**Hand-over note: dual-head benchtop soldering gantry**

I visited a contract electronics maker that solders through-hole parts by hand after the wave line. They want a two-station soldering gantry for the bench. One operator loads one station while the other solders. They run and repair their machines themselves, so a fitter with hex keys must be able to change tips, drives and boards. With similar accounts we would build 200 a year.

**Work**
- Boards up to 160 × 120 mm; board and fixture together up to 50 mm high and 8 kg per station.
- Each soldering head must carry 3 kg of tooling.
- Sideways and front-to-back travel at 500 mm/s, vertical at 250 mm/s.
- The tip approaches a joint from any direction over at least 300°, at about 300 °C.
- It returns to a pad within 0.1 mm.
- It presses on a pad with under 2 N, on boards that bow by up to 1 mm.
- Solder wire of 0.6 to 1.2 mm, fed at 50 mm/s, from reels up to 70 mm across and 70 mm long.
- Tips are cleaned at the station without the operator.

**Place**
- Bench space 1,400 mm wide and 900 mm deep, plugs included. The extraction hood hangs 800 mm above the bench.
- Under 100 kg; the benches are ordinary ones.
- 230 V single phase and dry air at 5 bar are at the bench.
- Indoors, with flux fumes and solder splashes.

**Safety**
- Electrical equipment to IEC 60204-1. An emergency stop at either station stops both.
- A head must not drop when power goes.

**Money**
- They will pay about €14,000, so we need a factory cost of €7,000 or less. They compare that with the wages of one hand solderer, and they count spare parts.

**Design reasoning**

**What two independent stations demand**

The worst moving loads are a table with 8 kg on it, about 9.2 kg in all, and a head with 3 kg of tooling, about 10 kg. Both masses are estimates. I plan on 5 m/s², which reaches 500 mm/s in 25 mm.

**1. The tables travel; the portal stands still.** A travelling portal would tie both heads to one front-to-back motion, so the stations could not work apart. A cross-slide on each head would keep them apart, but its 300 mm stroke raises the overhang from the beam's rails from 176 to 476 mm: 98 N × 0.476 m = 47 N m instead of 17 N m. With moving tables, each comes forward for loading until its back edge is 54 mm ahead of the head cover.

**2. Strokes follow from board and cleaner.** A 185 × 140 mm table takes the board and its clamps. It travels 300 mm. Each head also travels 300 mm, from 106 to 406 mm off the middle, which covers the table and reaches an air-blow cleaner outside it. Z has 100 mm.

**3. Both heads share one pair of rails.** Two 15 mm rails, 57 mm apart, carry four blocks per head. If the head's whole weight hung at the shaft, 17 N m / 57 mm = 300 N would pull on one rail, or 150 N a block. The beam is a closed aluminium box 96 mm high. With both heads at mid-span and the ends merely resting, it sags 196 N × 940³ / (48 × 69,000 × 2.6 million) = 0.02 mm.

**Moving fast on a €7,000 budget**

**4. Belts and open-loop steppers, not ball screws and servos.** A 10 mm screw would need 3,000 rpm for 500 mm/s, where a stepper has little torque left. A 20-tooth, 3 mm belt pulley moves 60 mm a turn and needs 500 rpm. Cost settles it: X, Y and Z share pulley, idler, belt clamp and tensioner.

| Axis | Needed | Available at speed |
|---|---|---|
| Y | 9.2 kg × 5 = 46 N | 0.8 N m × 2π / 0.06 m = 84 N |
| X | 10 kg × 5 = 50 N; a 1 kg reel adds 5 N | 84 N |
| Z | 4.5 kg × (9.8 + 5) = 67 N | 0.72 N m gives 75 N |
| R | 3 kg × 0.04² m² × 126 rad/s² = 0.6 N m | 0.25 N m × 3 = 0.75 N m |

R reaches 720°/s in 0.1 s, with the tooling's mass 40 mm off the axis. A full motor step is 0.3 mm on the belt, so the drivers must microstep.

**5. Runaways end in rubber.** A 10 kg head that coasts in at full speed holds ½ × 10 × 0.5² = 1.25 J. Two 90 N/mm buffers stop it in 3.7 mm, with 335 N each. Stops at mid-beam keep the head covers more than 100 mm apart.

**A head that fits under the hood**

**6. The Z motor sits behind the back plate.** With its brake it is 90 mm long. Stood on the 725 mm head it would reach 815 mm and hit the extraction hood. The brake must hold the slide when power goes, and a tension spring takes part of the weight. One 12 mm rail with two long blocks, 46 mm apart, guides the slide.

**7. The tip turns on a hollow-ended shaft.** Two 6001 bearings, 46 mm apart and preloaded with 150 N, carry a 15 mm shaft through 340°. A stop pin protects the heater lead.

**8. The iron floats 5 mm.** A rigid iron would press a bowed board with the full force of Z. The iron weighs about 4.3 N and rides on two ball bushes. A spring bears (24 − 11) × 0.21 = 2.7 N, which leaves 1.6 N on the pad.

**9. Wire is driven on the head.** A 15.3 mm knurled roller, geared 1:1, gives 0.2 N m / 7.65 mm = 26 N of pull, if the wire does not slip, and 56 mm/s. A sprung rocker nips 0.6 to 1.2 mm wire, and a lever opens the rollers to 1.6 mm.

**Solder splashes, cables and stops**

**10. Covers stand still over the rails.** The saddle's arms pass 1 mm below the Y cover's skirts and rise to the table. Two arms reach round the beam cover to each head.

**11. Each half has its own electronics.** Each has a 350 W supply, a motion board and five drivers, so most faults idle only one station. Each temperature box adds 200 W. Both stop buttons act on both safety relays, which cut the drivers and heaters without the processor. Twelve cables climb each column, and nine go through a chain that bends at 51 mm radius. Motors and sensors have keyed plugs.

**Making 200 a year**

- **Extruded 6063-T6, sawn and machined:** fascia, side rails, columns, beam, Y beds, saddles and covers. Dies cost less than milling these lengths from solid, and casting would still leave the rail seats to mill. Rail seats and their shoulders are cut in one set-up.
- **Laser-cut 6061-T6 plate, drilled or milled:** deck, tables, carriages, back plates and feeder plates.
- **Milled 6061-T6 blocks:** clamps, float blocks, angle brackets and rockers.
- **Folded steel, coated:** temperature boxes, cleaners and X motor hoods.
- **Turned:** spindles, iron bodies and feed rollers; the brass gears are hobbed.
- **Bought:** ten motors and drivers, guides, belts, bearings, chains, supplies, tip cartridges and pendants.

**Assembly and service**

1. Join the side rails with seven cross bars; add fascia, cheeks and outer deck plates.
2. Fit the Y units, then the floor with its electronics and the rear panel.
3. Dowel on the columns and beam; add X drives, stops and carriages.
4. Build up each head: plate, Z drive, spindle, covers, chain, iron and feeder.
5. Hang the temperature boxes, fit the cleaners, wire, and test earth and stops.
6. Slide in the deck hatch.

The hatch comes out to the rear and bares boards, drivers, relays and fuses. It is 593 mm long; the buyer must be asked whether there is that much room behind the machine. Heads come off doweled arms, after which the beam cover comes forward. One nut frees a tip. Flats on it would need a thin spanner, so its 20 mm ring has four holes, and a 2.5 mm hex key in one of them turns it.

**Check against the brief**

| Target | Verdict |
|---|---|
| Board 160 × 120 mm | Met: table 185 × 140 mm |
| Work 50 mm high | Met: the lower tip rises 62 mm above the table as set |
| 8 kg table, 3 kg head | Met on drive force; Z has the least reserve, 67 of 75 N |
| 500 and 250 mm/s | Met by calculation |
| 300° approach | Met: 340° |
| 300 °C | To be tested, with the 150 W cartridge |
| Return within 0.1 mm | To be tested |
| Under 2 N, 1 mm bow | 1.6 to 1.8 N calculated for the 4.3 N iron; landing shock and the drag of lead, tube and preloaded bushes to be tested. Beyond 2 mm of float it exceeds 2 N |
| Wire 0.6 to 1.2 mm, 50 mm/s | Met: 56 mm/s |
| 70 × 70 mm reel | Met |
| Unattended cleaning | Met only if the tip is set about 30 mm or more off the R axis; the air jet's effect to be tested |
| 1,400 × 900 mm | Met: 1,228 mm wide, about 760 mm deep with plugs |
| 800 mm high | Met: 725 mm, 732 mm with a full reel |
| Under 100 kg | Met on estimate without the guards below: planned at 82 kg, while a sum of the pieces gives about 89 kg; to be weighed with them |
| 230 V, 5 bar | Met: 1,100 W of supplies; valves rated 8 bar |
| Flux fumes, solder splashes | Not shown: fixed covers shield the X and Y rails, but the floor's air inlets need filters, which aren't in the model yet |
| IEC 60204-1 | To be tested; the stop buttons still need yellow backgrounds |
| Stop at either station stops both; no drop | Stop met by circuit, to be proved on the machine; X and Y have no brakes, so their run-out must be measured. Drop open: the Z brake must hold 4.5 kg × 9.8 × 0.06 m / (2π) = 0.42 N m, and its torque has yet to be specified |
| Repair with hex keys | Met for tips, boards and the other drives; missed for the main supplies and the Y motors, as below |
| €7,000 | Not costed; shared rails, common belt parts, steppers and extrusions serve it. Parts, labour, guards and spares must be priced before release |

Trade-offs, the first two still open:

- There are no encoders, so lost steps show only at the next homing. How often to home must come out of the 0.1 mm test.
- Part of the Z stroke lies below the table top, so each setup needs a taught lower limit, and the motion board must refuse to run without one.
- The pendants lean loose against the deck.

Besides the filters, the yellow backgrounds and the brake's torque, two things in the model that follows must change before release:

- Guarding is missed: the front is open, and the moving tables need a risk assessment. Each station needs guards, also toward its neighbour, that stop its drives when opened; their cost, their weight within the 11 kg left, and their room at the middle, which a heater lead crosses at the inner end of X, have to be worked out.
- The main supplies and the Y motors lie under the fixed deck and come out only with the floor lowered, so the whole machine must be raised. Both must come out from above, with hex keys. To be worked out are a way past the two cross bars that lie over each supply and its plate's rear screws, and room for a Y motor to drop: its pulley needs 29 mm, and the floor leaves 26 mm.

design.py (build123d, millimetres) builds the pieces and their assembly, and ends with product, the parts list, where each made piece names the folder of its shop programs. Part 1 of 6:

FILE: design.py
"""Dual-head benchtop soldering gantry: two stations (X, Y, Z, R and wire feed) on one base and one portal."""

import math
from contextlib import contextmanager

from build123d import *


LEFT, RIGHT = -1, 1
HAND = {LEFT: "left", RIGHT: "right"}

# Stock gauges
FOIL, THIN, SHEET, STOUT, STRONG = 0.76, 1.21, 1.52, 1.9, 2.66
PLATE_3, PLATE_5, PLATE_6, PLATE_8, PLATE_10 = 3.04, 4.76, 6.35, 7.94, 9.53

# Metric screws: pitch, clearance hole, cap head, counterbore, key of a cap head, of a low head and of a set screw
PITCH = {3: 0.5, 4: 0.7, 5: 0.8, 6: 1, 8: 1.25}
CLEAR = {3: 3.4, 4: 4.5, 5: 5.5, 6: 6.6}
CAP_HEAD = {3: 5.5, 4: 7, 5: 8.5, 6: 10}
COUNTERBORE = {3: 6.2, 4: 7.8, 5: 9.5, 6: 10.8}
CAP_KEY = {3: 2.5, 4: 3, 5: 4, 6: 5}
LOW_KEY = {3: 2, 4: 2.5, 5: 3}
SET_KEY = {3: 1.5, 4: 2, 5: 2.5, 8: 4}
DOWEL_D, DOWEL_TIGHT, DOWEL_SLIP, DOWEL_LEAD_IN = 4, 3.98, 4.02, 0.4
DOWEL_TRAVEL = 1  # of a pair's second dowel in its slot
CLINCH = {3: (4.2, 6.3, 1.5), 4: (5.4, 7.9, 2)}  # self-clinching nuts: shank, body, height
CLINCH_D, STUD_FLANGE, LUG_STACK = CLINCH[3][0], 0.8, 1.5
SERRATED_WASHER, STOP_WASHER = (6.4, 10, 0.7), (4.3, 12, 1)  # bore, outside, thickness
GROMMET_HOLE, DECK_GROMMET, FEEDER_GROMMET, RISER_GROMMET, PLUG_END = 11, 13, 20, 24, 26

HEAD_X = {LEFT: 212, RIGHT: 209}  # from the middle
TABLE_Y = {LEFT: 312, RIGHT: 302}
SLIDE_Z = {LEFT: 94, RIGHT: 110}  # the slide's underside above the head's
TURN = {LEFT: 25, RIGHT: -25}
X_STROKE, Y_STROKE, Z_STROKE, R_RANGE, FLOAT = (106, 406), (175, 475), (48, 148), 170, 5  # home is at the upper end of each stroke
OVERTRAVEL = 2  # from each end of a stroke to its buffers
X_ENDS, Y_ENDS, Z_ENDS = ((low - OVERTRAVEL, high + OVERTRAVEL) for low, high in (X_STROKE, Y_STROKE, Z_STROKE))

# Base
BASE_W, BASE_D, FOOT_H, DECK_Z = 940, 630, 20, 130
NOSE_Z, PANEL_Y, FASCIA_D, FASCIA_WALL, FASCIA_FLOOR = (55, 92), 14, 50, 3, 28
SLOPE = DECK_Z - NOSE_Z[1]  # run and rise of the sloping face
FRAME_X, FRAME_Y, SIDE_W = BASE_W / 2 - PLATE_5, 628, 25
BAY_X = FRAME_X - SIDE_W
RIB_Z = (55, 90)  # screw ribs in the side rails
BAR_W, BAR_H, REAR_BAR_Y = 25, 20, 615.5
LOW_BAR_Y, TOP_BAR_Y = (84, 354, REAR_BAR_Y), (66, 222, 340, REAR_BAR_Y)  # the first low bar leaves room for the rockers' terminals
FLOOR_Z = FOOT_H + STOUT
BAR_Z = (FLOOR_Z + BAR_H / 2, DECK_Z - PLATE_6 - BAR_H / 2)
BARS = [(y, z) for row, z in zip((LOW_BAR_Y, TOP_BAR_Y), BAR_Z) for y in row]
BAR_SCREW_X, REAR_SCREW_X, FOOT_X, FOOT_Y = (130, 212, 365), (-330, -60, 60, 330), (-398, 0, 398), (41, REAR_BAR_Y)
FLOOR_SCREWS = [(s * x, y) for s in HAND for x in BAR_SCREW_X[::2] for y in LOW_BAR_Y]
DECK_SCREWS = [(BAR_SCREW_X[1], y) for y in TOP_BAR_Y] + [(BAR_SCREW_X[2], y) for y in (TOP_BAR_Y[0], *TOP_BAR_Y[2:])]
HATCH_SCREWS = [(s * BAR_SCREW_X[0], y) for s in HAND for y in (TOP_BAR_Y[0], REAR_BAR_Y)]
HATCH_W, HATCH_END, DECK_GAP = 400, 644, 0.3  # the deck's middle; its seams lie under the Y covers
FASCIA_GAP = 0.8  # ahead of the deck plates; sawn rails and cut plates take up to 0.7 of it
REAR_SCREWS = [(x, z) for x in REAR_SCREW_X for z in BAR_Z]
FASCIA_SCREWS = [(30, 24), (5.2, 60), (44.5, 125)]
CHEEK_SCREWS = [(90, RIB_Z[1]), (340, RIB_Z[0]), (595, RIB_Z[1])]
BUTTON_X, STOP_X = [202 + 41 * k for k in range(5)], 416
POWER_X, FEED_X, SOCKET_X, SWITCH_Z = 398, 350, 116, 39.5
ROCKER_CUT, DSUB_CUT, DSUB_SCREWS = (28, 22), (19.6, 11), (-12.5, 12.5)  # KCD4 rocker; DE-9 to IEC 60807-3
RISER_Y, REAR_Z = 544, 72.5  # the cable way into the column; the middle of the rear panel
FAN_X, FAN_PITCH, INLET_X, INLET_CUT, INLET_SCREWS, GLAND_X = 115, 50, 392, (28, 32), (-20, 20), (305, 335)

# Electronics of each half, on the floor
SUPPLY_AT, SUPPLY_HOLES, SUPPLY_PLATE_SCREWS = (370, 219), (50, 150), (90, 228)
BOARD_AT, BOARD_SIZE, BOARD_HOLES, BOARD_T, BOARD_CORNER, STANDOFF_H = (125, 160), (160, 100), (150, 90), 1.6, 2, 10
BOARD_SCREWS = [(i * BOARD_HOLES[0] / 2, j * BOARD_HOLES[1] / 2) for i in (-1, 0, 1) for j in (-1, 1)]
BOARD_PLUGS = {  # name: x, y, poles
    **{f"{axis} driver": (14 * k - 66, 36, 4) for k, axis in enumerate(("X", "Z", "Y", "R", "feed"))},
    **{f"{axis} sensor": (12 * k + 6, 36, 3) for k, axis in enumerate(("Y", "X", "Z", "R", "inlet", "outlet"))},
    **{name: (10 * k - 46, -36, 2) for k, name in enumerate(("button 1", "button 2", "button 3", "button 4", "button 5", "feed rocker", "alarm", "stop"))},
    **{name: (10 * k + 44, -36, 2) for k, name in enumerate(("brake", "valve", "fan"))},
    "pendant": (-61, -36, 4), "relay": (34, -36, 2), "power": (68, 16, 2),
}
FLANGED = {  # piece: distance between its two screws, width, height, terminals, and its places
    "Large driver": (112, 34, 75.5, 12, [(24, 440), (66, 440), (108, 440)]),
    "Small driver": (80, 21, 55, 10, [(146, 440), (176, 440)]),
    "Safety relay": (92, 23, 60, 8, [(18, 282)]),
    "Stop relay": (62, 35, 55, 6, [(56, 282), (97, 282)]),
    "Fuse block": (84, 30, 30, 8, [(138, 282)]),
    "Terminal strip": (84, 22, 20, 10, [(176, 282)]),
    "Earth bar": (84, 12, 16, 10, [(350, 550)]),
}
FLOOR_EARTH, PANEL_EARTH_X, FRAME_EARTH, FASCIA_EARTH = (410, 560), 426, (BAR_SCREW_X[-1], REAR_BAR_Y, FLOOR_Z + BAR_H), (300, FOOT_Y[0], FASCIA_FLOOR)
DECK_EARTH, RAIL_EARTH, BEAM_EARTH, HATCH_EARTH, HATCH_STUD = (285, 470), (495, RIB_Z[0]), (455, 511), (-20, 637), (20, 85)
MAINS_CLIPS, TAB_PITCH, TAB_END, RECEPTACLE = [(y, RIB_Z[1]) for y in (470, 290, 170)], 11, 26, (18.5, 40.5)  # a receptacle's ends, behind the panel

# Motors (NEMA 23 and NEMA 17): frame, hole square, pilot, shaft
NEMA23, NEMA23_HOLES, NEMA23_PILOT, NEMA23_SHAFT, NEMA23_FLANGE = 57, 47.14, 38.1, 8, 5
NEMA17, NEMA17_HOLES, NEMA17_PILOT, NEMA17_SHAFT = 42.3, 31, 22, 5
SHAFT_FLAT, MOTOR_SEAT, FEED_MOTOR_SEAT = 0.5, NEMA23_PILOT + 0.2, NEMA17_PILOT + 0.1
AXIS_SHAFT_L, AXIS_SHAFT_FLATS, MOTOR_PLUG = 28, (0, 90), (11, 5, 8)  # the plug: width, thickness, and how far it stands out

# Profile guides. Rail: width, height, hole pitch. Block: length, width, top, underside, holes along and across
RAIL_12, RAIL_15 = (12, 8, 25), (15, 10, 40)
MGN12C, MGN12H, MGN15C = (34.7, 27, 13, 3, 15, 20), (45.4, 27, 13, 3, 20, 20), (42, 32, 16, 4, 20, 25)
RAIL_SINK, BLOCK_THREAD, BLOCK_SINK = 4.5, {RAIL_12: 3.5, RAIL_15: 4}, 3
RAIL_SHOULDER = 2.5  # height of the edge that each rail is pushed against
BUFFER_D, BUFFER_H, BUFFER_STUD, STOP_W = 10, 10, 6, 10  # the buffers ride on the carriers and are squeezed lengthwise: a pair takes 1.2 J in 4 mm

# Belt drive shared by X, Y and Z (HTD 3M, 20 teeth, 15 wide)
PULLEY_TEETH, BELT_PITCH, PULLEY_D, PULLEY_FLANGE, BELT_W, BELT_T = 20, 3, 18.34, 23, 15, 1.3
PULLEY_MID, IDLER_H, IDLER_SPACER_H = 16, 19.3, 2.15
DEGREES_A_MM = 360 / (PULLEY_TEETH * BELT_PITCH)
JAW_L, JAW_T, JAW_H, JAW_TEETH, JAW_GROOVE, JAW_TAB, BELT_SQUEEZE = 32, PLATE_8, 17.5, 10, (1.7, 1.2), (15, 3.4), 0.25
JAW_SCREWS, JAW_CLAMP_SCREWS = [(x, PULLEY_D / 2 - 4.6) for x in (-12, 12)], [(x, 0.6) for x in (-4.5, 4.5)]
JAW_WINDOW, JAW_WINDOW_V = (JAW_TAB[0] + 0.6, 18), 7.5  # takes the tabs of jaw and clamp plate: along and across the belt
SLIDE_SLOTS, SLIDE_END, JACK_X, JACK_W, JACK_L, JACK_SCREW_Y, TENSION = (20, 33), 42, 50, 10, 16, (-6.5, 6.5), 4
SENSOR_SCREWS, SENSOR_WAY, SENSOR_PLUG, FLAG_SCREWS, FLAG_W = [(-8.5, 0), (8.5, 0)], 7.5, (7, 16), (-4, 4), 16
HOME_FLAG, X_FLAG = (5.2, 11.5), (24.3, 10.2)  # from its screws to its blade; the blade's height

# Y units; heights from the deck
Y_UNIT_X, Y_BED, Y_COVER_W, Y_COVER_H, Y_SKIRT = 248, (55, 622), 118, 29, 16
BED_FLOOR, BED_SEAT, BED_BEAD, BED_W, PULLEY_WAY = 4, 7, 9.5, 96, 26
Y_RAIL_X, Y_RAIL_HOLES, Y_BLOCK_Y, Y_MOTOR, Y_IDLER = 27, 17, 35, 565, 91
Y_MID = sum(Y_ENDS) / 2
BED_SCREWS = [(x, y) for x in (-13, 13) for y in (64, 300, 596)]
BED_END_SCREWS, COVER_END_SCREWS = [(-42, 5.5), (42, 5.5)], [(-54, 24.5), (54, 24.5)]
SADDLE_L, SADDLE_W, SADDLE_TOP, SADDLE_RELIEF, TABLE_Z, Y_FLAG = 110, 146, 26, 22.5, 31, 32
SADDLE_SEAT = BED_SEAT + MGN12C[2]
Y_BUFFERS, Y_STOP_H, Y_SENSOR = [(-45, 16.5), (45, 16.5)], 13, Y_STROKE[1] + Y_FLAG + FLAG_W / 2
Y_STOPS = [(x, end + k * (SADDLE_L / 2 + BUFFER_H + STOP_W / 2)) for k, end in zip((-1, 1), Y_ENDS) for x in (-43, 43)]
TABLE_W, TABLE_D, TABLE_GRID, TABLE_SCREWS = 185, 140, 20, (135, 60)

# Portal
COLUMN_Y, COLUMN_W, COLUMN_D, COLUMN_WALL = 470, 25, 100, 5
BEAM_Z, BEAM_H = 537, 96
BEAM_TOP, BEAM_BACK = BEAM_Z + BEAM_H / 2, COLUMN_Y + COLUMN_D
BEAM_LIP, BEAM_SEAT, BEAM_WEB, BEAM_WALL = 490.7, 506, (514, 518), 4
BEAM_PORTS = [(y, v) for y in (519.5, 561) for v in (-39.5, 39.5)]
COLUMN_BOLTS = [(y, z) for y in (489, 560) for z in RIB_Z]
COLUMN_WEBS = (475, 503)  # solid webs that take screws
COLUMN_DOWELS, COLUMN_SLOT_DEPTH = [(COLUMN_WEBS[1], z) for z in RIB_Z], 7.5
BEAM_COVER_H, BEAM_COVER_D, BEAM_COVER_SCREW_X, BEAM_COVER_RIB = 83, 6, 490, 23.5
BEAM_COVER_RETURN = 9.7  # narrows the slots above and below to less than a finger
X_RAIL_V, X_RAIL_HOLES, X_BLOCK_X, X_MOTOR, X_IDLER = 28.5, 23, 31, 440, 38
CARRIAGE_W, X_SENSOR, BEAM_DOWELS = 104, X_STROKE[1] + FLAG_W / 2, [(512, -32), (512, 32)]
X_STOP_W, X_STOP_Y, X_STOP_V, X_STOP_SCREWS = 2 * (X_ENDS[0] - BUFFER_H) - CARRIAGE_W, (COLUMN_Y + 0.3, 495), (12, 19.8, 34), [(-30, 15.5), (30, 15.5)]
CABLE_WAY_Y, CABLE_WAY_W, X_HOOD_SCREW = 541, 28, 44.3
CARRIAGE_Y = BEAM_SEAT - MGN15C[2]
CARRIAGE_RELIEF, CARRIAGE_TOP = 3, 66
X_SENSOR_Y = CARRIAGE_Y - PLATE_10 / 2 + X_FLAG[0]
ARM_V, ARM_W, ARM_SCREW_X, ARM_DOWEL_X = 47.3, 80, (-17, 17), 32

# Cable chains
LINK_PITCH, LINK_H, LINK_W, LINK_PAD, LINK_SCREW_X, LINK_SCREW_Y = 32, 23, 36, 2.8, (-4, 4), -7
CHAIN_LINKS, BEND_LINKS, LYING_LINKS = 14, 5, 4
CHAIN_FIXED, CHAIN_MOVING, CHAIN_Y = 365, 37, 555  # end pins: from the middle, and inward of the head

# Head; origin at the foot of the back plate's front face
HEAD_Y, HEAD_Z, HEAD_W, HEAD_H, HEAD_FRONT, HEAD_BACK, HEAD_CORNER, CAP_ROUND = 428, 435, 96, 285, -129, 24, 10, 3
COVER_WALL = 2
BACK_W = HEAD_W - 2 * COVER_WALL
ARM_L = CARRIAGE_Y - 2 * PLATE_10 - HEAD_Y
ARM_Z = (BEAM_Z - HEAD_Z - ARM_V, BEAM_Z - HEAD_Z + ARM_V)
COVER_SCREW_Z, BRACKET_SCREW_Z, CAP_SCREW_X, CLIP_EYE = (26, 265), (106, 197), (-14, 14), (-9, 3.8)
Z_MOTOR, Z_IDLER, Z_RAIL_X, Z_RAIL_MID, Z_RAIL_HOLES = 250, 20.5, -28, 145, 8
Z_BLOCKS, Z_JAWS, Z_FLAG = (24.5, 70.5), 32, 58  # above the slide's underside
SLIDE_X, SLIDE_H, SLIDE_FRONT, SLIDE_RELIEF, SHELF_T, SHELF_END = (-43, 28), 88, -26, -19.5, 10, -122  # at its ends the slide lays the head's four screws open
Z_BUFFERS, Z_SENSOR = [(-38, -19.5), (Z_RAIL_X, -19.5)], Z_STROKE[1] + Z_FLAG + FLAG_W / 2  # under and on top of the slide
Z_STOPS = [(Z_BUFFERS[0][0] - 0.5, Z_ENDS[0] - BUFFER_H - STOP_W / 2), (Z_RAIL_X, Z_ENDS[1] + SLIDE_H + BUFFER_H + STOP_W / 2)]
Z_RAIL_DOWELS = [(Z_RAIL_X - (RAIL_12[0] + DOWEL_D) / 2, z) for z in (70, 220)]
GUARD_W, GUARD_D, GUARD_Z, GUARD_SCREWS = 40, 24.5, (2, 42), [(-27.5, 24), (27.5, 24)]
SPRING_TOP, SPRING_FOOT, POST_GROOVE, POST_NECK = (37, 257), (-23.5, 5), 9, 4.5
Z_SPRING_WIRE, Z_SPRING_D = 1.1, 13
HOOD, HOOD_WALL, HOOD_L, HOOD_AT, HOOD_SCREWS, HOOD_WAY = 80, 2, 95, (6, 244), [(-16, 211), (38, 232)], (36.5, 272)  # x outward
HOOD_WINDOW_AT, HOOD_WINDOW = (28.8, 266), (28, 24, 5)

# R axis; heights from the slide's underside
SHAFT_Y, SHAFT_D, JOURNAL_D, HOLDER_DROP = -98, 15, 12, 170  # at the top of Z the iron's plug still turns under the head cover
JOURNAL_SEAT, SHAFT_RELIEF = JOURNAL_D - 0.01, 10.5
BEARING_6001, BEARING_685 = (12, 17.1, 28, 8), (5, 6.9, 11, 5)  # bore, between the rings, outside, width
SPACER_L, BEARING_PILOT, HOUSING_L, HOUSING_SCREWS = 38, 2, 58, 29
HOUSING_BORE, WAVE_SPRING_H = BEARING_6001[2] + 0.02, 2.5
SHOULDER_Z = BEARING_PILOT - SPACER_L - 2 * BEARING_6001[3]
R_TEETH, R_CENTRES, R_BELT_Z, R_BELT_W = (20, 60), 48.3, 15, 6  # belt 180-2GT
R_PULLEY_Z = (R_BELT_Z - 4.5, R_BELT_Z + 14.5)
R_FLAG_R, R_STOP_R, KEY_ANGLE = 27.5, 24, 90  # at mid-range the shaft's flat and keyway look to the back
R_FLAG_ANGLE = 180 - (R_RANGE + 3) - KEY_ANGLE  # from the flat: the blade cuts the beam 2 degrees before the end, and stays in it up to the stop

# Iron holder; origin on the shaft, at the top of the bush plate
BUSH_X, BUSH_D, BUSH_L, BUSH_FLANGE, BUSH_SCREW_Y = (-22, 22), 15, 45, 5, (-12, 12)  # LMH8L
CLAMP_W, CLAMP_H, CLAMP_SCREWS, CLAMP_TOP_SCREWS = 27, 26, [(-12.5, -7), (-12.5, -19)], [(-5, 12), (5, 12)]
CLAMP_BORE, CLAMP_SLIT, CLAMP_FLOOR, KEY_PIN_Z, KEYWAY_FLOOR = SHAFT_D + 0.02, 1.5, 3, 4, SHAFT_D / 2 - 2  # the pin's height over the floor
BUSH_SEATS, GUIDE_D, GUIDE_SEAT, GUIDE_FOOT = (BUSH_D + 0.02, BUSH_D + 0.3), 8, 7.98, 10  # the second bush finds its place on its shaft before it is screwed down
GUIDE_L, FLOAT_T, TILT_AT, SWIVEL_PITCH, LUG_R, LUG_T = 50, 16, (15, -59), 9, 13, 5
FLOAT_TOP = BUSH_FLANGE - GUIDE_L
SHAFT_END, SPRING_WELL = CLAMP_FLOOR - CLAMP_H - PLATE_10, 24
SIDE_LEAN, FRONT_LEAN, LUG_X, SWIVEL_AT = {LEFT: 10, RIGHT: 5}, {LEFT: 14, RIGHT: 3}, -14.5, (-28, 4)

# Iron; heights from the top of its cap
SLEEVE_D, SLEEVE_FLATS, CAP_H, SPIGOT_D, SPIGOT_H = 32, 28, 10, 24, 6
BAND_Z, SLEEVE_END, COLLAR_H = (-54, -59), -73, 12
SLEEVE_HOLES = [-20 - SWIVEL_PITCH * k for k in range(4)]
IRON_HOLE = {LEFT: 2, RIGHT: 1}  # the hole of the row that each iron swivels on
BARREL_D, BARREL_FLANGE, BARREL_END, BARREL_SCREW_R, TIP_COLLAR, TIP_END = 13, 3, -134, 12.5, 3, -158
CAP_SCREW_ANGLES, COLLAR_SCREW_ANGLES, COLLAR_D, COLLAR_BORE, TIP_NUT_D = (-80, 10), (-110, 180), 42, SLEEVE_D, 20
ROD_X, ROD_D, ROD_Z, LINK_L, LINK_T, LINK_SEAT, LINK_ANGLE, EYE_PIN, NEEDLE_END = 30, 4, (-5, 60), 18, 7, 5, 45, (-5.5, 7.3), 43
COLLAR_TURN, PLUG_TURN, PLUG_MOUTH = {LEFT: -33, RIGHT: -50}, {LEFT: -160, RIGHT: -25}, (20, 0, 18)
SWIVEL_Z, NEEDLE_ANGLE = {LEFT: -100, RIGHT: -90}, {LEFT: 44, RIGHT: 38}  # each needle lies in one plane with its rod and the tip

# Wire feeder: u outward, v up its sloping base, w square to that base
FEEDER_AT, FEEDER_LEAN, FEEDER_W, FEEDER_L = (88, -90, 101), 30, 58, 110
FEEDER_BASE_W, FEEDER_BASE_V, FEEDER_STEP_V, FEEDER_LOW, FEEDER_HIGH = 76, (-14, 162), 29, 45, 62.8
FEEDER_CORNERS = [(u, v) for u in (-29, 29) for v in (-7, 133)]
INNER_U, WALL_U, OUTER_U = (PLATE_6 - FEEDER_W) / 2, -10.8, (FEEDER_W - PLATE_6) / 2  # middles of the three plates
BAY_U, BAY_W = (WALL_U + OUTER_U) / 2, OUTER_U - WALL_U - PLATE_6
FOOT_SCREW_V, OUTER_SCREW_V, LID_SCREW_V, APRON_SCREW_V, APRON_SCREW_W = (24, 86), (62, 86), (56, 94), 22, (9, 36)
FEEDER_FEET = [(u, v) for u in (INNER_U, WALL_U) for v in FOOT_SCREW_V] + [(OUTER_U, v) for v in OUTER_SCREW_V]
DRIVE_GEAR, ROLLER_GEAR, GEAR_W, GEAR_HUB, GEAR_U, BACKLASH = (1, 38), (1, 16), 4, 6, -16.2, 0.1  # module, teeth
GEAR_BORE, GEAR_HUB_D, JOURNAL_BORE, FEED_SHAFT_D, CAM_D, CAM_SHOULDER = 5.03, 13, 4.1, 6.5, 6, OUTER_U - PLATE_6 / 2 - 0.2
FEED_MOTOR, MESH_ANGLE = (30, 22.5), 28.5
ROLLER_AT = tuple(c + DRIVE_GEAR[0] * DRIVE_GEAR[1] * f(math.radians(MESH_ANGLE)) for c, f in zip(FEED_MOTOR, (math.cos, math.sin)))
PRESS_AT = (ROLLER_AT[0], ROLLER_AT[1] + ROLLER_GEAR[0] * ROLLER_GEAR[1] - 0.2)  # empty; wire of 0.8 parts the rollers to the gears' pitch circles
ROLLER_D, ROLLER_L, ROLLER_HUB, ROLLER_SCREW, ROLLER_U = 15.3, 12.7, 8, 6.8, 29.4
ROLLER_SEAT, ROLLER_BORE, FEED_JOURNAL, FEED_BEARING_SEAT, BEARING_FLANGE = ROLLER_HUB + 0.03, 5.03, 4.99, 10.99, (12.5, 1)
WIRE_U, WIRE_W = 39.5, (ROLLER_AT[1] + PRESS_AT[1]) / 2
PIVOT_AT, CAM_AT, CAM_FLAT, LEVER_U, LEVER_HUB, LEVER_L, LEVER_OPEN = (84, PRESS_AT[1]), (39, 53), 0.6, -11.7, 7.5, 37, 90
LEVER_PIN, NOSE_TOP, ROLLER_FILLET = 2, PIVOT_AT[1] + 2.5, 0.8
DETENT_BALL, DETENT_NOTCH_R, DETENT_DEPTH, DETENT_FLOOR = 4, 2.5, 1, 33  # 15 N on the ball holds the lever with 135 N mm, shut and open
FEED_SPRING_V, SPRING_BAR_W, SPRING_BAR_SCREW_W, PRESSURE_W = 100, (26, 42), (30, 38), 38
STUD_AT, OUTLET_V, OUTLET_SCREWS, OUTLET_SENSOR_V = (93, WIRE_W), (31, 54), [(44, 57), (50.5, 57)], 48
FITTING_D, FITTING_THREAD, FITTING_NOSE, FITTING_SCREW, WIRE_WAY = 10.4, 8, 12.3, 18, 2.2
INLET_SENSOR_AT, FEEDER_WAY = (77, WIRE_W - 1), (8, 79)
REEL_AT, REEL_D, REEL_L = (7, 148), 12, 98  # a reel of 70 x 70 goes down behind the lid
REEL_SEAT = (24, CLEAR[5], 4)  # outside, bore, height

# Temperature box; origin in the middle of the side that faces the column
BOX_W, BOX_D, BOX_H, BOX_Y, BOX_Z, BOX_LIP = 112, 167, 298, 493, 408, 14
BOX_X = BASE_W / 2 + COLUMN_W + PLATE_5 + BOX_W / 2
BOX_END_SCREWS = [(BOX_W / 2 + x, z) for x in (-36, 36) for z in (7.5 - BOX_H / 2, BOX_H / 2 - 7.5)]
BOX_SIDE_SCREWS = [(7.5, 0), (BOX_W - 7.5, 0)]
BOX_PANEL_SCREWS = [(x - BOX_W / 2, z) for x, z in BOX_END_SCREWS + BOX_SIDE_SCREWS]
BOX_LID_SCREWS = [(BOX_W - 8, -50), (BOX_W - 8, 50)]
BOX_MOUNTS = [(y - BOX_Y, z) for y in COLUMN_WEBS for z in (-45, 45)]
BOX_WAY, BOX_WAY_D, RELAY_AT, RELAY_PITCH, RELAY_H = (40, 0), 20, (0, -126), 47.6, 26
LEAD_TERMINALS = (RELAY_PITCH, 22, 20, 5)
CONTROLLER_Z, CONTROLLER_CUT, BOX_SWITCH_Z = 47, (45, 92), -55  # 48 x 96 to IEC 61554
BOX_INLET_Z, BOX_GLAND_Z, BOX_EARTH, FRONT_EARTH, BACK_EARTH, BOX_BAR_Y = -70, -115, (68, 0), (-28, -22), (28, -45), -50

# Tip cleaner; origin on the deck, in its middle
CLEANER_AT, CLEANER_W, CLEANER_D, CLEANER_H, CLEANER_SHELF = (442, 353.5), 54, 107, 96, 38
CLEANER_FEET, AIR_HOLE, SHELF_SCREWS, HOLDER_SCREWS = (36, 122), (-10, 14), [(x, CLEANER_SHELF - 8) for x in (-12, 12)], [(-9.5, 50.5), (9.5, 50.5)]
VALVE_SCREW_Y, VALVE_L, VALVE_PORT, VALVE_WAY = (-8, 8), 28, (5.5, 12), (428, 392)
NOZZLE_ROD_D, NOZZLE_ROD_Z, NOZZLE_ROD_OUT, NOZZLE_Z, NOZZLE_W, NOZZLE_Y, HOLDER_FOOT, ELBOW_OUT, KNOB_Z = 5, (18, 73), 10, 79, 16, (-7, 8), 4.5, 10, 68
JET_RISE, JET_AIM = -2, 10  # degrees upward and inward: past the tip, onto the bin's back wall
MAGNET_D, MAGNET_T, MAGNET_Z = 10, 1.5, CLEANER_SHELF + 10
BIN_WALLS, BIN_SEAM = (8.5, 24, 50), 0.2  # toward the nozzle, opposite the knob, and at the back

# Pendants stand loose on the bench, and lean on the deck's edge: foot from the middle, foot above the bench, lean
PENDANT_AT, PENDANT_Y, PENDANT_T = {LEFT: (544.5, 9, 13), RIGHT: (563.3, 13.7, 20)}, 441, 28


# ---------------------------------------------------------------- Features

AXES = {"+X": (1, 0, 0), "-X": (-1, 0, 0), "+Y": (0, 1, 0), "-Y": (0, -1, 0), "+Z": (0, 0, 1), "-Z": (0, 0, -1)}
OUTWARD = {LEFT: "-X", RIGHT: "+X"}
STANDING = (Align.CENTER, Align.CENTER, Align.MIN)
HANGING = (Align.CENTER, Align.CENTER, Align.MAX)
CUT = Mode.SUBTRACT


def on(side, level, points=((0, 0),)):
    """Places on the face that looks toward side; the points give the other two coordinates."""
    k = "XYZ".index(side[1])
    return [Plane((*p[:k], level, *p[k:]), x_dir=AXES["+X" if k else "+Y"], z_dir=AXES[side]).location for p in points]


def corners(width, height, centres=((0, 0),)):
    return [(x + i * width / 2, y + j * height / 2) for x, y in centres for i in (-1, 1) for j in (-1, 1)]


def polar(radius, angle, centre=(0, 0)):
    return (centre[0] + radius * math.cos(math.radians(angle)), centre[1] + radius * math.sin(math.radians(angle)))


def radial(radius, z, angles):
    return [Rot(0, 0, a) * on("+X", radius, [(0, z)])[0] for a in angles]


def block(x, y, z, mode=Mode.ADD):
    with Locations((sum(x) / 2, sum(y) / 2, sum(z) / 2)):
        Box(abs(x[1] - x[0]), abs(y[1] - y[0]), abs(z[1] - z[0]), mode=mode)


def span(size, middle=0):
    return (middle - size / 2, middle + size / 2)


def boss(places, d, height):
    with Locations(places):
        Cylinder(d / 2, height, align=STANDING)


def bore(places, d, depth):
    """A hole with a flat floor, or right through; at a thread's major diameter it is tapped."""
    with Locations(places):
        Cylinder(d / 2, depth, align=HANGING, mode=CUT)


def drill(places, d, depth):
    """A blind hole that ends in the drill's point."""
    bore(places, d, depth)
    with Locations([p * Pos(0, 0, -depth) for p in places]):
        Cone(0, d / 2, 0.3 * d, align=HANGING, mode=CUT)


def tap(places, m, depth):
    """A blind thread; its core hole goes three pitches deeper."""
    drill(places, round(m - PITCH[m], 1), depth + 3 * PITCH[m])
    bore(places, m, depth)


def lead_in(places, d, size=0.5):
    with Locations(places):
        Cone(d / 2 - 0.2, d / 2 + size, size + 0.2, align=HANGING, mode=CUT)


def dowel_hole(places, d, depth):
    drill(places, d, depth)
    lead_in(places, d, DOWEL_LEAD_IN)


def dowel_slot(places, depth, angle):
    """Takes the second dowel of a pair: it fits across their line, and leaves their distance free."""
    slot(places, DOWEL_SLIP, DOWEL_TRAVEL, depth, angle)
    with BuildSketch(*places) as mouth:
        SlotCenterToCenter(DOWEL_TRAVEL, DOWEL_SLIP + 2 * DOWEL_LEAD_IN, rotation=angle)
    extrude(mouth.sketch, -2 * DOWEL_LEAD_IN, taper=45, mode=CUT)


def countersink(places, m, depth):
    bore(places, CLEAR[m], depth)
    lead_in(places, CLEAR[m], (2.24 * m - CLEAR[m]) / 2)  # ISO 10642


def counterbore(places, m, depth, sunk=None):
    bore(places, CLEAR[m], depth)
    bore(places, COUNTERBORE[m], sunk or m + 0.2)


def pad(places, width, height, radius, amount, mode=Mode.ADD):
    """A rectangle with round corners, raised from the face, or sunk into it by a negative amount."""
    with BuildSketch(*places) as outline:
        RectangleRounded(width, height, radius)
    extrude(outline.sketch, amount, mode=mode)


def pocket(places, width, height, radius, depth):
    pad(places, width, height, radius, -depth, CUT)


def slot(places, width, travel, depth, angle=0):
    with BuildSketch(*places) as outline:
        SlotCenterToCenter(travel, width, rotation=angle)
    extrude(outline.sketch, -depth, mode=CUT)


def hexagon(places, across, amount, mode=Mode.ADD):
    with BuildSketch(*places) as outline:
        RegularPolygon(across / 2, 6, major_radius=False)
    extrude(outline.sketch, amount, mode=mode)


def turned(*profile):
    """Revolves an outline of (diameter, z) points about Z."""
    with BuildSketch(Plane.XZ) as half:
        Polygon((0, profile[0][1]), *[(d / 2, z) for d, z in profile], (0, profile[-1][1]), align=None)
    revolve(half.sketch, Axis.Z)


def chamfered(d, z0, z1, size=0.4):
    """Outline points of a cylinder with both ends broken."""
    return (d - 2 * size, z0), (d, z0 + size), (d, z1 - size), (d - 2 * size, z1)


def fold(at, out, up, width, rise, t, radius=None):
    """A square bend with its flange. at: middle of the outside corner; the sheet runs out to it, and rises along up."""
    outer = (radius or t) + t
    with BuildSketch(Plane(at, x_dir=AXES[out], z_dir=Vector(AXES[out]).cross(Vector(AXES[up])))) as section:
        with Locations((-outer, outer)):
            Circle(outer)
            Circle(outer - t, mode=CUT)
            Rectangle(outer, outer, align=(Align.MIN, Align.MAX), mode=Mode.INTERSECT)
        with Locations((0, outer)):
            Rectangle(t, rise - outer, align=(Align.MAX, Align.MIN))
    extrude(section.sketch, width / 2, both=True)


def handed(hand):
    """Handed pieces are drawn for the right half, and mirrored for the left."""
    if hand == LEFT:
        mirror(about=Plane.YZ, mode=Mode.REPLACE)


def gear_outline(module, teeth):
    """Involute teeth of 20 degrees; a tooth lies on +X."""
    pitch = module * teeth / 2
    base, root, tip = pitch * math.cos(math.radians(20)), pitch - 1.25 * module, pitch + module

    def half_angle(r):
        roll = [math.tan(a) - a for a in (math.radians(20), math.acos(min(base / r, 1)))]
        return math.degrees((math.pi * module / 2 - BACKLASH) / (2 * pitch) + roll[0] - roll[1])

    with BuildSketch() as outline:
        with BuildLine():
            for k in range(teeth):
                a = 360 * k / teeth
                for side in (-1, 1):
                    ThreePointArc(*[polar(r, a + side * half_angle(r)) for r in (root, pitch, tip)])
                Line(polar(tip, a - half_angle(tip)), polar(tip, a + half_angle(tip)))
                Line(polar(root, a + half_angle(root)), polar(root, a + 360 / teeth - half_angle(root)))
        make_face()
    return outline.sketch


def tensioner_holes(frame, depth, guides):
    """Threads for the screws that guide an idler slide, and for its jack block; frame lies on the idler's axis, with X toward the motor."""
    bore([frame * Pos(x, 0) for x in SLIDE_SLOTS], guides, depth)
    bore([frame * Pos(JACK_X, y) for y in JACK_SCREW_Y], 3, depth)


def rail_holes(rail, count, middle=0, every=1):
    return [middle + rail[2] * (k - (count - 1) / 2) for k in range(0, count, every)]


def frame_at(origin, x, z):
    return Plane(origin, x_dir=AXES[x], z_dir=AXES[z]).location


# ---------------------------------------------------------------- Base

NOSE = [(SLOPE, DECK_Z), (0, NOSE_Z[1]), (0, NOSE_Z[0]), (PANEL_Y, NOSE_Z[0]), (PANEL_Y, FOOT_H)]


def on_slope(xs):
    return [Pos(x, SLOPE / 2, DECK_Z - SLOPE / 2) * Rot(45, 0, 0) for x in xs]


def both(xs):
    return [s * x for s in HAND for x in xs]


def fascia_section():
    under_slope = NOSE_Z[1] - FASCIA_WALL * math.sqrt(2)
    with BuildSketch(Plane.YZ) as section:
        Polygon(*NOSE, (FASCIA_D, FOOT_H), (FASCIA_D, FASCIA_FLOOR), (PANEL_Y + FASCIA_WALL, FASCIA_FLOOR), (PANEL_Y + FASCIA_WALL, 58), (10, 58), (10, 65), (FASCIA_WALL, 65),
                (FASCIA_WALL, under_slope + FASCIA_WALL), (39, under_slope + 39), (39, 120), (FASCIA_D, 120), (FASCIA_D, DECK_Z), align=None)
    return section.sketch


def make_fascia():
    with BuildPart() as p:
        extrude(fascia_section(), FRAME_X, both=True)
        bore(on_slope(both(BUTTON_X)), 19.5, FASCIA_WALL)
        bore(on_slope(both([STOP_X])), 22.5, FASCIA_WALL)  # IEC 60947-5-1, D22
        pocket(on("-Y", PANEL_Y, [(x, SWITCH_Z) for x in both([POWER_X, FEED_X])]), *ROCKER_CUT, 2.1, FASCIA_WALL)
        pocket(on("-Y", PANEL_Y, [(x, SWITCH_Z) for x in both([SOCKET_X])]), *DSUB_CUT, 2.1, FASCIA_WALL)
        bore(on("-Y", PANEL_Y, [(x + dx, SWITCH_Z) for x in both([SOCKET_X]) for dx in DSUB_SCREWS]), 3, FASCIA_WALL)
        bore(on("-Z", FOOT_H, [(x, FOOT_Y[0]) for x in FOOT_X]), 6, FASCIA_FLOOR - FOOT_H)
        bore(on("-Z", FOOT_H, [(x, FASCIA_EARTH[1]) for x in both(FASCIA_EARTH[:1])]), 4, FASCIA_FLOOR - FOOT_H)  # earth
        for s in HAND:
            tap(on(OUTWARD[s], s * FRAME_X, FASCIA_SCREWS), 4, 9)
    return p.part


def side_rail_section():
    with BuildSketch(Plane.XZ.offset(-FRAME_Y)) as section:
        with Locations((SIDE_W / 2, (FOOT_H + DECK_Z) / 2)):
            Rectangle(SIDE_W, DECK_Z - FOOT_H)
        for low, high in ((FOOT_H + 4, RIB_Z[0] - 5), (RIB_Z[0] + 5, RIB_Z[1] - 5), (RIB_Z[1] + 5, DECK_Z - 9)):  # chambers
            with Locations((SIDE_W / 2, (low + high) / 2)):
                RectangleRounded(SIDE_W - 2 * COLUMN_WALL, high - low, 1.5, mode=CUT)
        with Locations((SIDE_W / 2, DECK_Z - 1)):  # T-slot
            Rectangle(6, 2, mode=CUT)
        with Locations((SIDE_W / 2, DECK_Z - 4)):
            Rectangle(11, 4, mode=CUT)
    return section.sketch


def make_side_rail(hand):
    with BuildPart() as p:
        extrude(side_rail_section(), FRAME_Y - FASCIA_D)
        bore(on("+X", SIDE_W, BARS), COUNTERBORE[6], COLUMN_WALL)
        bore(on("-X", 0, BARS), CLEAR[6], COLUMN_WALL)
        tap(on("+X", SIDE_W, COLUMN_BOLTS), 6, 17)
        tap(on("+X", SIDE_W, CHEEK_SCREWS) + on("-X", 0, MAINS_CLIPS + [RAIL_EARTH]), 4, 9)
        dowel_hole(on("+X", SIDE_W, COLUMN_DOWELS), DOWEL_TIGHT, 11)
        bore(on("+X", SIDE_W, [(RISER_Y, REAR_Z)]), RISER_GROMMET, SIDE_W)
        handed(hand)
    return p.part


def make_cross_bar():
    with BuildPart() as p:
        Box(2 * BAY_X, BAR_W, BAR_H)
        bore(on("+Z", BAR_H / 2, [(x, 0) for x in both(BAR_SCREW_X)]), 4, BAR_H)
        bore(on("+Z", BAR_H / 2, [(x, 0) for x in FOOT_X]), 6, BAR_H)
        tap(on("+Y", BAR_W / 2, [(x, 0) for x in REAR_SCREW_X]), 4, 10)
        for s in HAND:
            tap(on(OUTWARD[s], s * BAY_X), 6, 17)
    return p.part


def make_cheek():
    with BuildPart() as p:
        with BuildSketch(Plane.YZ):
            Polygon(*NOSE, (BASE_D, FOOT_H), (BASE_D, DECK_Z), align=None)
        extrude(amount=PLATE_5 / 2, both=True)
        bore(on("+X", PLATE_5 / 2, FASCIA_SCREWS + CHEEK_SCREWS + COLUMN_DOWELS), CLEAR[4], PLATE_5)
        bore(on("+X", PLATE_5 / 2, COLUMN_BOLTS), CLEAR[6], PLATE_5)
        bore(on("+X", PLATE_5 / 2, [(RISER_Y, REAR_Z)]), RISER_GROMMET + 4, PLATE_5)
    return p.part


def make_deck(hand):
    foot = CLEANER_AT[0] - CLEANER_FEET[0] / 2
    with BuildPart() as p:
        block((HATCH_W / 2, BAY_X - DECK_GAP), (FASCIA_D + FASCIA_GAP, FRAME_Y), (-PLATE_6, 0))
        countersink(on("+Z", 0, DECK_SCREWS), 4, PLATE_6)
        # under the Y unit and the cleaner
        bore(on("+Z", 0, [(Y_UNIT_X + x, y) for x, y in BED_SCREWS] + corners(NEMA23_HOLES, NEMA23_HOLES, [(Y_UNIT_X, Y_MOTOR)]) + [DECK_EARTH]), 4, PLATE_6)
        bore(on("+Z", 0, [(Y_UNIT_X, Y_MOTOR)]), NEMA23_PILOT + 0.4, PLATE_6)
        pocket(on("+Z", 0, [(Y_UNIT_X, Y_IDLER + 36)]), 30, 100, 4, PLATE_6)
        bore(on("+Z", 0, [(Y_UNIT_X, Y_SENSOR)]), SENSOR_WAY, PLATE_6)
        bore(on("+Z", 0, [VALVE_WAY]), DECK_GROMMET, PLATE_6)
        bore(on("+Z", 0, [(foot, CLEANER_AT[1] + y) for y in (*span(CLEANER_FEET[1]), *VALVE_SCREW_Y)]), 3, PLATE_6)
        handed(hand)
    return p.part


def make_deck_hatch():
    """Slides out to the rear between the Y units, which stay as they are set, and lays boards, drivers, relays and fuses open."""
    with BuildPart() as p:
        block(span(HATCH_W - 2 * DECK_GAP), (FASCIA_D + FASCIA_GAP, HATCH_END), (-PLATE_6, 0))  # its end stands out as a grip
        countersink(on("+Z", 0, HATCH_SCREWS), 4, PLATE_6)
        bore(on("+Z", 0, [HATCH_EARTH]), 4, PLATE_6)
    return p.part


def floor_nuts(s):
    return corners(*SUPPLY_PLATE_SCREWS, [(s * SUPPLY_AT[0], SUPPLY_AT[1])]) + [(s * x, y + dy) for pitch, *_, spots in FLANGED.values() for x, y in spots for dy in span(pitch)]


def make_floor():
    with BuildPart() as p:
        block(span(2 * BAY_X - 1), (FASCIA_D + 0.5, FRAME_Y), (-STOUT, 0))
        bore(on("+Z", 0, FLOOR_SCREWS), CLEAR[4], STOUT)
        bore(on("+Z", 0, [(x, FOOT_Y[1]) for x in FOOT_X]), CLEAR[6], STOUT)
        bore(on("+Z", 0, [(s * BOARD_AT[0] + x, BOARD_AT[1] + y) for s in HAND for x, y in BOARD_SCREWS]), CLINCH_D, STOUT)
        bore(on("+Z", 0, floor_nuts(LEFT) + floor_nuts(RIGHT)), CLINCH_D, STOUT)
        slot(on("+Z", 0, [(x, 200) for x in both(range(218, 300, 10))]), 4, 80, STOUT, 90)  # air inlets
    return p.part


def make_supply_plate():
    """Lets the supply be unscrewed from above, once the floor is lowered."""
    with BuildPart() as p:
        pad(on("+Z", 0), 115, SUPPLY_PLATE_SCREWS[1] + 12, 3, PLATE_3)
        countersink(on("-Z", 0, corners(*SUPPLY_HOLES)), 4, PLATE_3)
        bore(on("-Z", 0, corners(*SUPPLY_PLATE_SCREWS)), CLEAR[3], PLATE_3)
    return p.part


def make_rear_panel():
    with BuildPart() as p:
        block(span(2 * FRAME_X - 1), (0, SHEET), (FOOT_H, DECK_Z))
        block(span(HATCH_W), (0, SHEET), (DECK_Z - PLATE_6 - DECK_GAP, DECK_Z), CUT)
        fans = [(x, REAR_Z) for x in both([FAN_X])]
        bore(on("+Y", SHEET, REAR_SCREWS + corners(FAN_PITCH, FAN_PITCH, fans)), CLEAR[4], SHEET)
        slot(on("+Y", SHEET, [(x, z + 7 * k) for x, z in fans for k in range(-3, 4)]), 4, 34, SHEET)
        pocket(on("+Y", SHEET, [(x, REAR_Z) for x in both([INLET_X])]), *INLET_CUT, 2, SHEET)  # IEC 60320 C14
        bore(on("+Y", SHEET, [(x + dx, REAR_Z) for x in both([INLET_X]) for dx in INLET_SCREWS]), CLINCH_D, SHEET)
        bore(on("+Y", SHEET, [(x, REAR_Z) for x in both(GLAND_X)]), 12.3, SHEET)
    return p.part


def make_motion_board():
    with BuildPart() as p:
        pad(on("+Z", 0), *BOARD_SIZE, BOARD_CORNER, BOARD_T)
        bore(on("+Z", BOARD_T, BOARD_SCREWS), 3.2, BOARD_T)
    return p.part


# ---------------------------------------------------------------- Shared by the belt axes

def jaw_blank(y):
    block(span(JAW_L), y, (-JAW_H, 0))
    block(span(JAW_TAB[0]), y, (0, JAW_TAB[1]))


def make_belt_jaw():
    """Its grooves are a little narrower than the belt's teeth, which wedge in them."""
    with BuildPart() as p:
        jaw_blank((-JAW_T, 0))
        with Locations(on("+Y", 0)):
            with GridLocations(BELT_PITCH, 0, JAW_TEETH, 1):
                Box(JAW_GROOVE[0], 2 * JAW_H, 2 * JAW_GROOVE[1], mode=CUT)
        tap(on("+Z", 0, [(x, v - PULLEY_D / 2) for x, v in JAW_SCREWS]), 3, 8)
        bore(on("+Y", 0, JAW_CLAMP_SCREWS), 3, JAW_T)
    return p.part


def make_clamp_plate():
    """Two screws beside the belt draw its land onto the jaw, and its rebate squeezes the belt's back."""
    with BuildPart() as p:
        jaw_blank((0, PLATE_3))
        block(span(JAW_L), (0, BELT_T - BELT_SQUEEZE), (-JAW_H, -0.6), CUT)
        bore(on("+Y", PLATE_3, JAW_CLAMP_SCREWS), CLEAR[3], PLATE_3)
    return p.part

def make_idler_spacer():
    """Its foot spreads the axle's pull; its neck touches only the bearing's inner ring."""
    neck = IDLER_SPACER_H - 0.5
    with BuildPart() as p:
        turned((10.5, 0), (10.5, neck), (6.8, neck), (6.8, IDLER_SPACER_H))
        bore(on("-Z", 0), 5.1, IDLER_SPACER_H)
    return p.part


def make_stop(height):
    with BuildPart() as p:
        Box(STOP_W, STOP_W, height, align=STANDING)
        bore(on("+Z", height), CLEAR[5], height)
    return p.part


def make_idler_slide():
    with BuildPart() as p:
        pad(on("+Z", 0, [((SLIDE_END - 8) / 2, 0)]), SLIDE_END + 8, 18, 2, PLATE_6)
        bore(on("+Z", PLATE_6), 5, PLATE_6)
        slot(on("+Z", PLATE_6, [(x, 0) for x in SLIDE_SLOTS]), CLEAR[4], TENSION, PLATE_6)
    return p.part


def make_jack_block():
    with BuildPart() as p:
        Box(JACK_W, 23, PLATE_6, align=STANDING)
        countersink(on("+Z", PLATE_6, [(0, y) for y in JACK_SCREW_Y]), 3, PLATE_6)
        bore(on("+X", JACK_W / 2, [(0, PLATE_6 / 2)]), 3, JACK_W)
    return p.part


def make_flag(reach, height):
    with BuildPart() as p:
        block(span(FLAG_W), (-reach - 3.3, -1.5 * FOIL), (-FOIL, 0))
        fold((0, FOIL / 2, 0), "+Y", "-Z", FLAG_W, height, FOIL)
        bore(on("+Z", 0, [(x, -reach) for x in FLAG_SCREWS]), CLEAR[3], FOIL)
    return p.part


# ---------------------------------------------------------------- Y unit

def y_bed_section(stock=0):
    edge = Y_RAIL_X + RAIL_12[0] / 2 - stock
    with BuildSketch(Plane.XZ.offset(-Y_BED[1])) as section:
        Polygon((0, 0), (BED_W / 2, 0), (BED_W / 2, BED_BEAD), (edge, BED_BEAD), (edge, BED_SEAT + stock), (20, BED_SEAT + stock), (20, BED_FLOOR), (0, BED_FLOOR), align=None)
        mirror(about=Plane.YZ)
    return section.sketch


def make_y_bed():
    with BuildPart() as p:
        extrude(y_bed_section(), Y_BED[1] - Y_BED[0], dir=AXES["-Y"])
        countersink(on("+Z", BED_FLOOR, BED_SCREWS), 4, BED_FLOOR)
        bore(on("+Z", BED_SEAT, [(x, y) for x in both([Y_RAIL_X]) for y in rail_holes(RAIL_12, Y_RAIL_HOLES, Y_MID, 2)]), 3, BED_SEAT)
        bore(on("+Z", BED_BEAD, Y_STOPS), 5, BED_BEAD)
        bore(on("+Z", BED_FLOOR, [(0, Y_MOTOR)]), PULLEY_WAY, BED_FLOOR)
        slot(on("+Z", BED_FLOOR, [(0, Y_IDLER)]), CLEAR[5], TENSION, BED_FLOOR, 90)
        tensioner_holes(frame_at((0, Y_IDLER, 0), "+Y", "-Z"), BED_FLOOR, 3)
        slot(on("+Z", BED_FLOOR, [(0, Y_IDLER + SLIDE_END + JACK_L + 15)]), 16, 18, BED_FLOOR, 90)  # a key reaches the jack screw through it
        bore(on("+Z", BED_FLOOR, [(0, Y_SENSOR + y) for y, _ in SENSOR_SCREWS]), 3, BED_FLOOR)
        bore(on("+Z", BED_FLOOR, [(0, Y_SENSOR)]), SENSOR_WAY, BED_FLOOR)
        tap(on("-Y", Y_BED[0], BED_END_SCREWS) + on("+Y", Y_BED[1], BED_END_SCREWS), 4, 10)
    return p.part


def y_cover_section():
    w = Y_COVER_W / 2
    with BuildSketch(Plane.XZ.offset(-Y_BED[1])) as section:
        Polygon((0, Y_COVER_H - 2), (w - 8.3, Y_COVER_H - 2), (w - 8.3, Y_SKIRT), (w, Y_SKIRT), (w, Y_COVER_H), (0, Y_COVER_H), align=None)
        mirror(about=Plane.YZ)
    return section.sketch


def make_y_cover():
    with BuildPart() as p:
        extrude(y_cover_section(), Y_BED[1] - Y_BED[0], dir=AXES["-Y"])
        tap(on("-Y", Y_BED[0], COVER_END_SCREWS) + on("+Y", Y_BED[1], COVER_END_SCREWS), 3, 8)
    return p.part


def make_y_end_plate():
    with BuildPart() as p:
        pad(on("-Y", 0, [(0, (Y_COVER_H + 0.5) / 2)]), Y_COVER_W, Y_COVER_H - 0.5, 1, PLATE_3)
        bore(on("+Y", 0, COVER_END_SCREWS), CLEAR[3], PLATE_3)
        slot(on("+Y", 0, [(x, z + 3.5) for x, z in BED_END_SCREWS]), CLEAR[4], 7, PLATE_3, 90)
    return p.part


def saddle_section(stock=0):
    w, seat = SADDLE_W / 2, SADDLE_SEAT - stock
    with BuildSketch(Plane.XZ) as section:
        Polygon((0, SADDLE_RELIEF), (13, SADDLE_RELIEF), (13, seat), (41.2, seat), (41.2, 10.2), (w, 10.2), (w, TABLE_Z), (w - 11, TABLE_Z), (w - 11, Y_SKIRT - 1), (49, Y_SKIRT - 1),
                (49, SADDLE_TOP), (0, SADDLE_TOP), align=None)
        mirror(about=Plane.YZ)
    return section.sketch


Y_BLOCKS = corners(2 * Y_RAIL_X, 2 * Y_BLOCK_Y)
Y_BLOCK_SCREWS = corners(MGN12C[5], MGN12C[4], Y_BLOCKS)


def make_saddle():
    with BuildPart() as p:
        extrude(saddle_section(), SADDLE_L / 2, both=True)
        pocket(on("+Z", SADDLE_TOP, [(JAW_WINDOW_V, 0)]), *JAW_WINDOW[::-1], 2.5, SADDLE_TOP - SADDLE_SEAT)
        tap(on("-Y", -SADDLE_L / 2, Y_BUFFERS) + on("+Y", SADDLE_L / 2, Y_BUFFERS), 4, BUFFER_STUD + 1.2)
        counterbore(on("+Z", SADDLE_TOP, Y_BLOCK_SCREWS), 3, 7, BLOCK_SINK)
        countersink(on("+Z", SADDLE_TOP, [(v, x) for x, v in JAW_SCREWS]), 3, 4)
        bore(on("+Z", SADDLE_TOP, [(-HOME_FLAG[0], Y_FLAG + y) for y in FLAG_SCREWS]), 3, 4)
        tap(on("+Z", TABLE_Z, corners(*TABLE_SCREWS)), 4, 9)
        dowel_hole(on("+Z", TABLE_Z, [(x, 0) for x in span(TABLE_SCREWS[0])]), DOWEL_TIGHT, 8)
    return p.part


def make_table():
    with BuildPart() as p:
        pad(on("+Z", 0), TABLE_W, TABLE_D, 1.5, PLATE_10)
        with Locations((0, 0, PLATE_10)):
            with GridLocations(TABLE_GRID, TABLE_GRID, 9, 7):
                Hole(2)  # M4, for fixtures
        counterbore(on("+Z", PLATE_10, corners(*TABLE_SCREWS)), 4, PLATE_10)
        dowel_hole(on("-Z", 0, [(x, 0) for x in span(TABLE_SCREWS[0])]), DOWEL_SLIP, PLATE_10)
    return p.part


# ---------------------------------------------------------------- Portal

def column_section():
    with BuildSketch(Plane.XY.offset(FOOT_H)) as section:
        with Locations((COLUMN_W / 2, COLUMN_Y + COLUMN_D / 2)):
            RectangleRounded(COLUMN_W, COLUMN_D, 1)
        for front, back in ((COLUMN_WEBS[0] + 5, COLUMN_WEBS[1] - 4), (COLUMN_WEBS[1] + 4, BEAM_BACK - 3)):  # chambers
            with Locations((COLUMN_W / 2 + 0.5, (front + back) / 2)):
                RectangleRounded(COLUMN_W - 2 * COLUMN_WALL + 1, back - front, 0.5, mode=CUT)
        with Locations((0, COLUMN_Y + 11), (0, BEAM_BACK - 43)):  # two fine lines down the inner side
            Rectangle(2, 2, mode=CUT)
    return section.sketch


def make_column(hand):
    bolts = COLUMN_BOLTS + [(y, BEAM_Z + v) for y, v in BEAM_PORTS]
    beam_dowels = [(y, BEAM_Z + v) for y, v in BEAM_DOWELS]
    with BuildPart() as p:
        extrude(column_section(), BEAM_TOP - FOOT_H)
        bore(on("+X", COLUMN_W, bolts), COUNTERBORE[6], COLUMN_WALL)
        bore(on("-X", 0, bolts), CLEAR[6], COLUMN_WALL)
        dowel_hole(on("-X", 0, COLUMN_DOWELS[:1]), DOWEL_SLIP, 9)
        dowel_slot(on("-X", 0, COLUMN_DOWELS[1:]), COLUMN_SLOT_DEPTH, 90)
        dowel_hole(on("-X", 0, beam_dowels[:1]), DOWEL_SLIP, COLUMN_WALL)
        dowel_slot(on("-X", 0, beam_dowels[1:]), COLUMN_WALL, 90)
        tap(on("+X", COLUMN_W, [(BOX_Y + y, BOX_Z + z) for y, z in BOX_MOUNTS]), 4, 12)
        bore(on("+X", COLUMN_W, [(BOX_Y + BOX_WAY[0], BOX_Z)]), BOX_WAY_D, COLUMN_WALL)
        pocket(on("-X", 0, [(CABLE_WAY_Y, REAR_Z + 4), (CABLE_WAY_Y, BEAM_TOP - 22)]), CABLE_WAY_W - 4, 36, 6, COLUMN_WALL)  # cable ways
        tap(on("-Y", COLUMN_Y, [(BEAM_COVER_SCREW_X - BASE_W / 2, z) for z in span(2 * BEAM_COVER_RIB, BEAM_Z)]), 3, 6.8)
        tap(on("+Z", BEAM_TOP, [(COLUMN_W / 2, y) for y in COLUMN_WEBS]), 3, 8)
        handed(hand)
    return p.part


def make_column_cap():
    with BuildPart() as p:
        pad(on("+Z", 0, [(0, COLUMN_D / 2)]), COLUMN_W, COLUMN_D, 1, PLATE_3)
        countersink(on("+Z", PLATE_3, [(0, y - COLUMN_Y) for y in COLUMN_WEBS]), 3, PLATE_3)
    return p.part


def beam_section(stock=0):
    """A closed box behind the web; in front of it, rail seats with their shoulders, between two lips."""
    h, seat, edge, ledge = BEAM_H / 2, BEAM_SEAT - stock, X_RAIL_V + RAIL_15[0] / 2 - stock, BEAM_SEAT - RAIL_SHOULDER
    with BuildSketch(Plane.YZ) as section:
        Polygon((BEAM_WEB[0], 0), (BEAM_BACK, 0), (BEAM_BACK, h), (BEAM_LIP, h), (BEAM_LIP, h - 2.5), (ledge, h - 2.5), (ledge, edge), (seat, edge), (seat, 20), (BEAM_WEB[0], 20), align=None)
        Polygon((BEAM_WEB[1], 0), (BEAM_BACK - BEAM_WALL, 0), (BEAM_BACK - BEAM_WALL, 34), (556, 34), (556, h - BEAM_WALL), (525, h - BEAM_WALL), (525, 34), (BEAM_WEB[1], 34), align=None, mode=CUT)
        mirror(about=Plane.XZ)
        with Locations(BEAM_PORTS):
            Circle(2.5, mode=CUT)
    return section.sketch


def make_beam():
    h = BEAM_H / 2
    with BuildPart() as p:
        extrude(beam_section(), BASE_W / 2, both=True)
        tap(on("-Y", BEAM_SEAT, [(x, v) for x in rail_holes(RAIL_15, X_RAIL_HOLES, 0, 2) for v in both([X_RAIL_V])]), 3, 7.5)
        for s in HAND:
            bore(on(OUTWARD[s], s * BASE_W / 2, BEAM_PORTS), 6, 17)
            bore(on("-Y", BEAM_WEB[0], [(s * X_MOTOR, 0)]), MOTOR_SEAT, BEAM_WALL)
            bore(on("-Y", BEAM_SEAT, corners(NEMA23_HOLES, NEMA23_HOLES, [(s * X_MOTOR, 0)])), 4, BEAM_WEB[1] - BEAM_SEAT)
            tensioner_holes(frame_at((s * X_IDLER, BEAM_WEB[0], 0), OUTWARD[s], "-Y"), BEAM_WALL, 4)
            dowel_hole(on(OUTWARD[s], s * BASE_W / 2, BEAM_DOWELS), DOWEL_TIGHT, 8)
            bore(on("-Y", BEAM_WEB[0], [(x, s * v) for x, v in X_STOP_SCREWS]), 4, BEAM_WALL)
            pocket(on("+Y", BEAM_BACK, [(s * (X_MOTOR + 5), 0)]), 72, 61, 5, BEAM_WALL)  # the motor enters here
            tap(on("+Y", BEAM_BACK, [(s * X_MOTOR, v) for v in both([X_HOOD_SCREW])]), 3, 4.6)
            pocket(on("+Z", h, [(s * X_MOTOR, CABLE_WAY_Y)]), 44, CABLE_WAY_W, 6, BEAM_WALL)
            tap(on("+Z", h, [(s * X_SENSOR + x, X_SENSOR_Y) for x, _ in SENSOR_SCREWS]), 3, 5)
            bore(on("+Z", h, [(s * (CHAIN_FIXED + LINK_PITCH / 2) + x, CHAIN_Y + LINK_SCREW_Y) for x in LINK_SCREW_X]), 3, BEAM_WALL)
    return p.part


def beam_cover_section():
    h = BEAM_COVER_H / 2
    with BuildSketch(Plane.YZ) as section:
        Polygon((-BEAM_COVER_D, 0), (2 - BEAM_COVER_D, 0), (2 - BEAM_COVER_D, BEAM_COVER_RIB - 4), (0, BEAM_COVER_RIB - 4), (0, BEAM_COVER_RIB + 4),
                (2 - BEAM_COVER_D, BEAM_COVER_RIB + 4), (2 - BEAM_COVER_D, h - 10.5), (-0.7, h - 2), (BEAM_COVER_RETURN, h - 2), (BEAM_COVER_RETURN, h), (-2, h), (-BEAM_COVER_D, h - 10), align=None)
        mirror(about=Plane.XZ)
        with Locations((-BEAM_COVER_D, 0)):
            with GridLocations(0, 6, 1, 6):
                Rectangle(0.8, 1, mode=CUT)
    return section.sketch
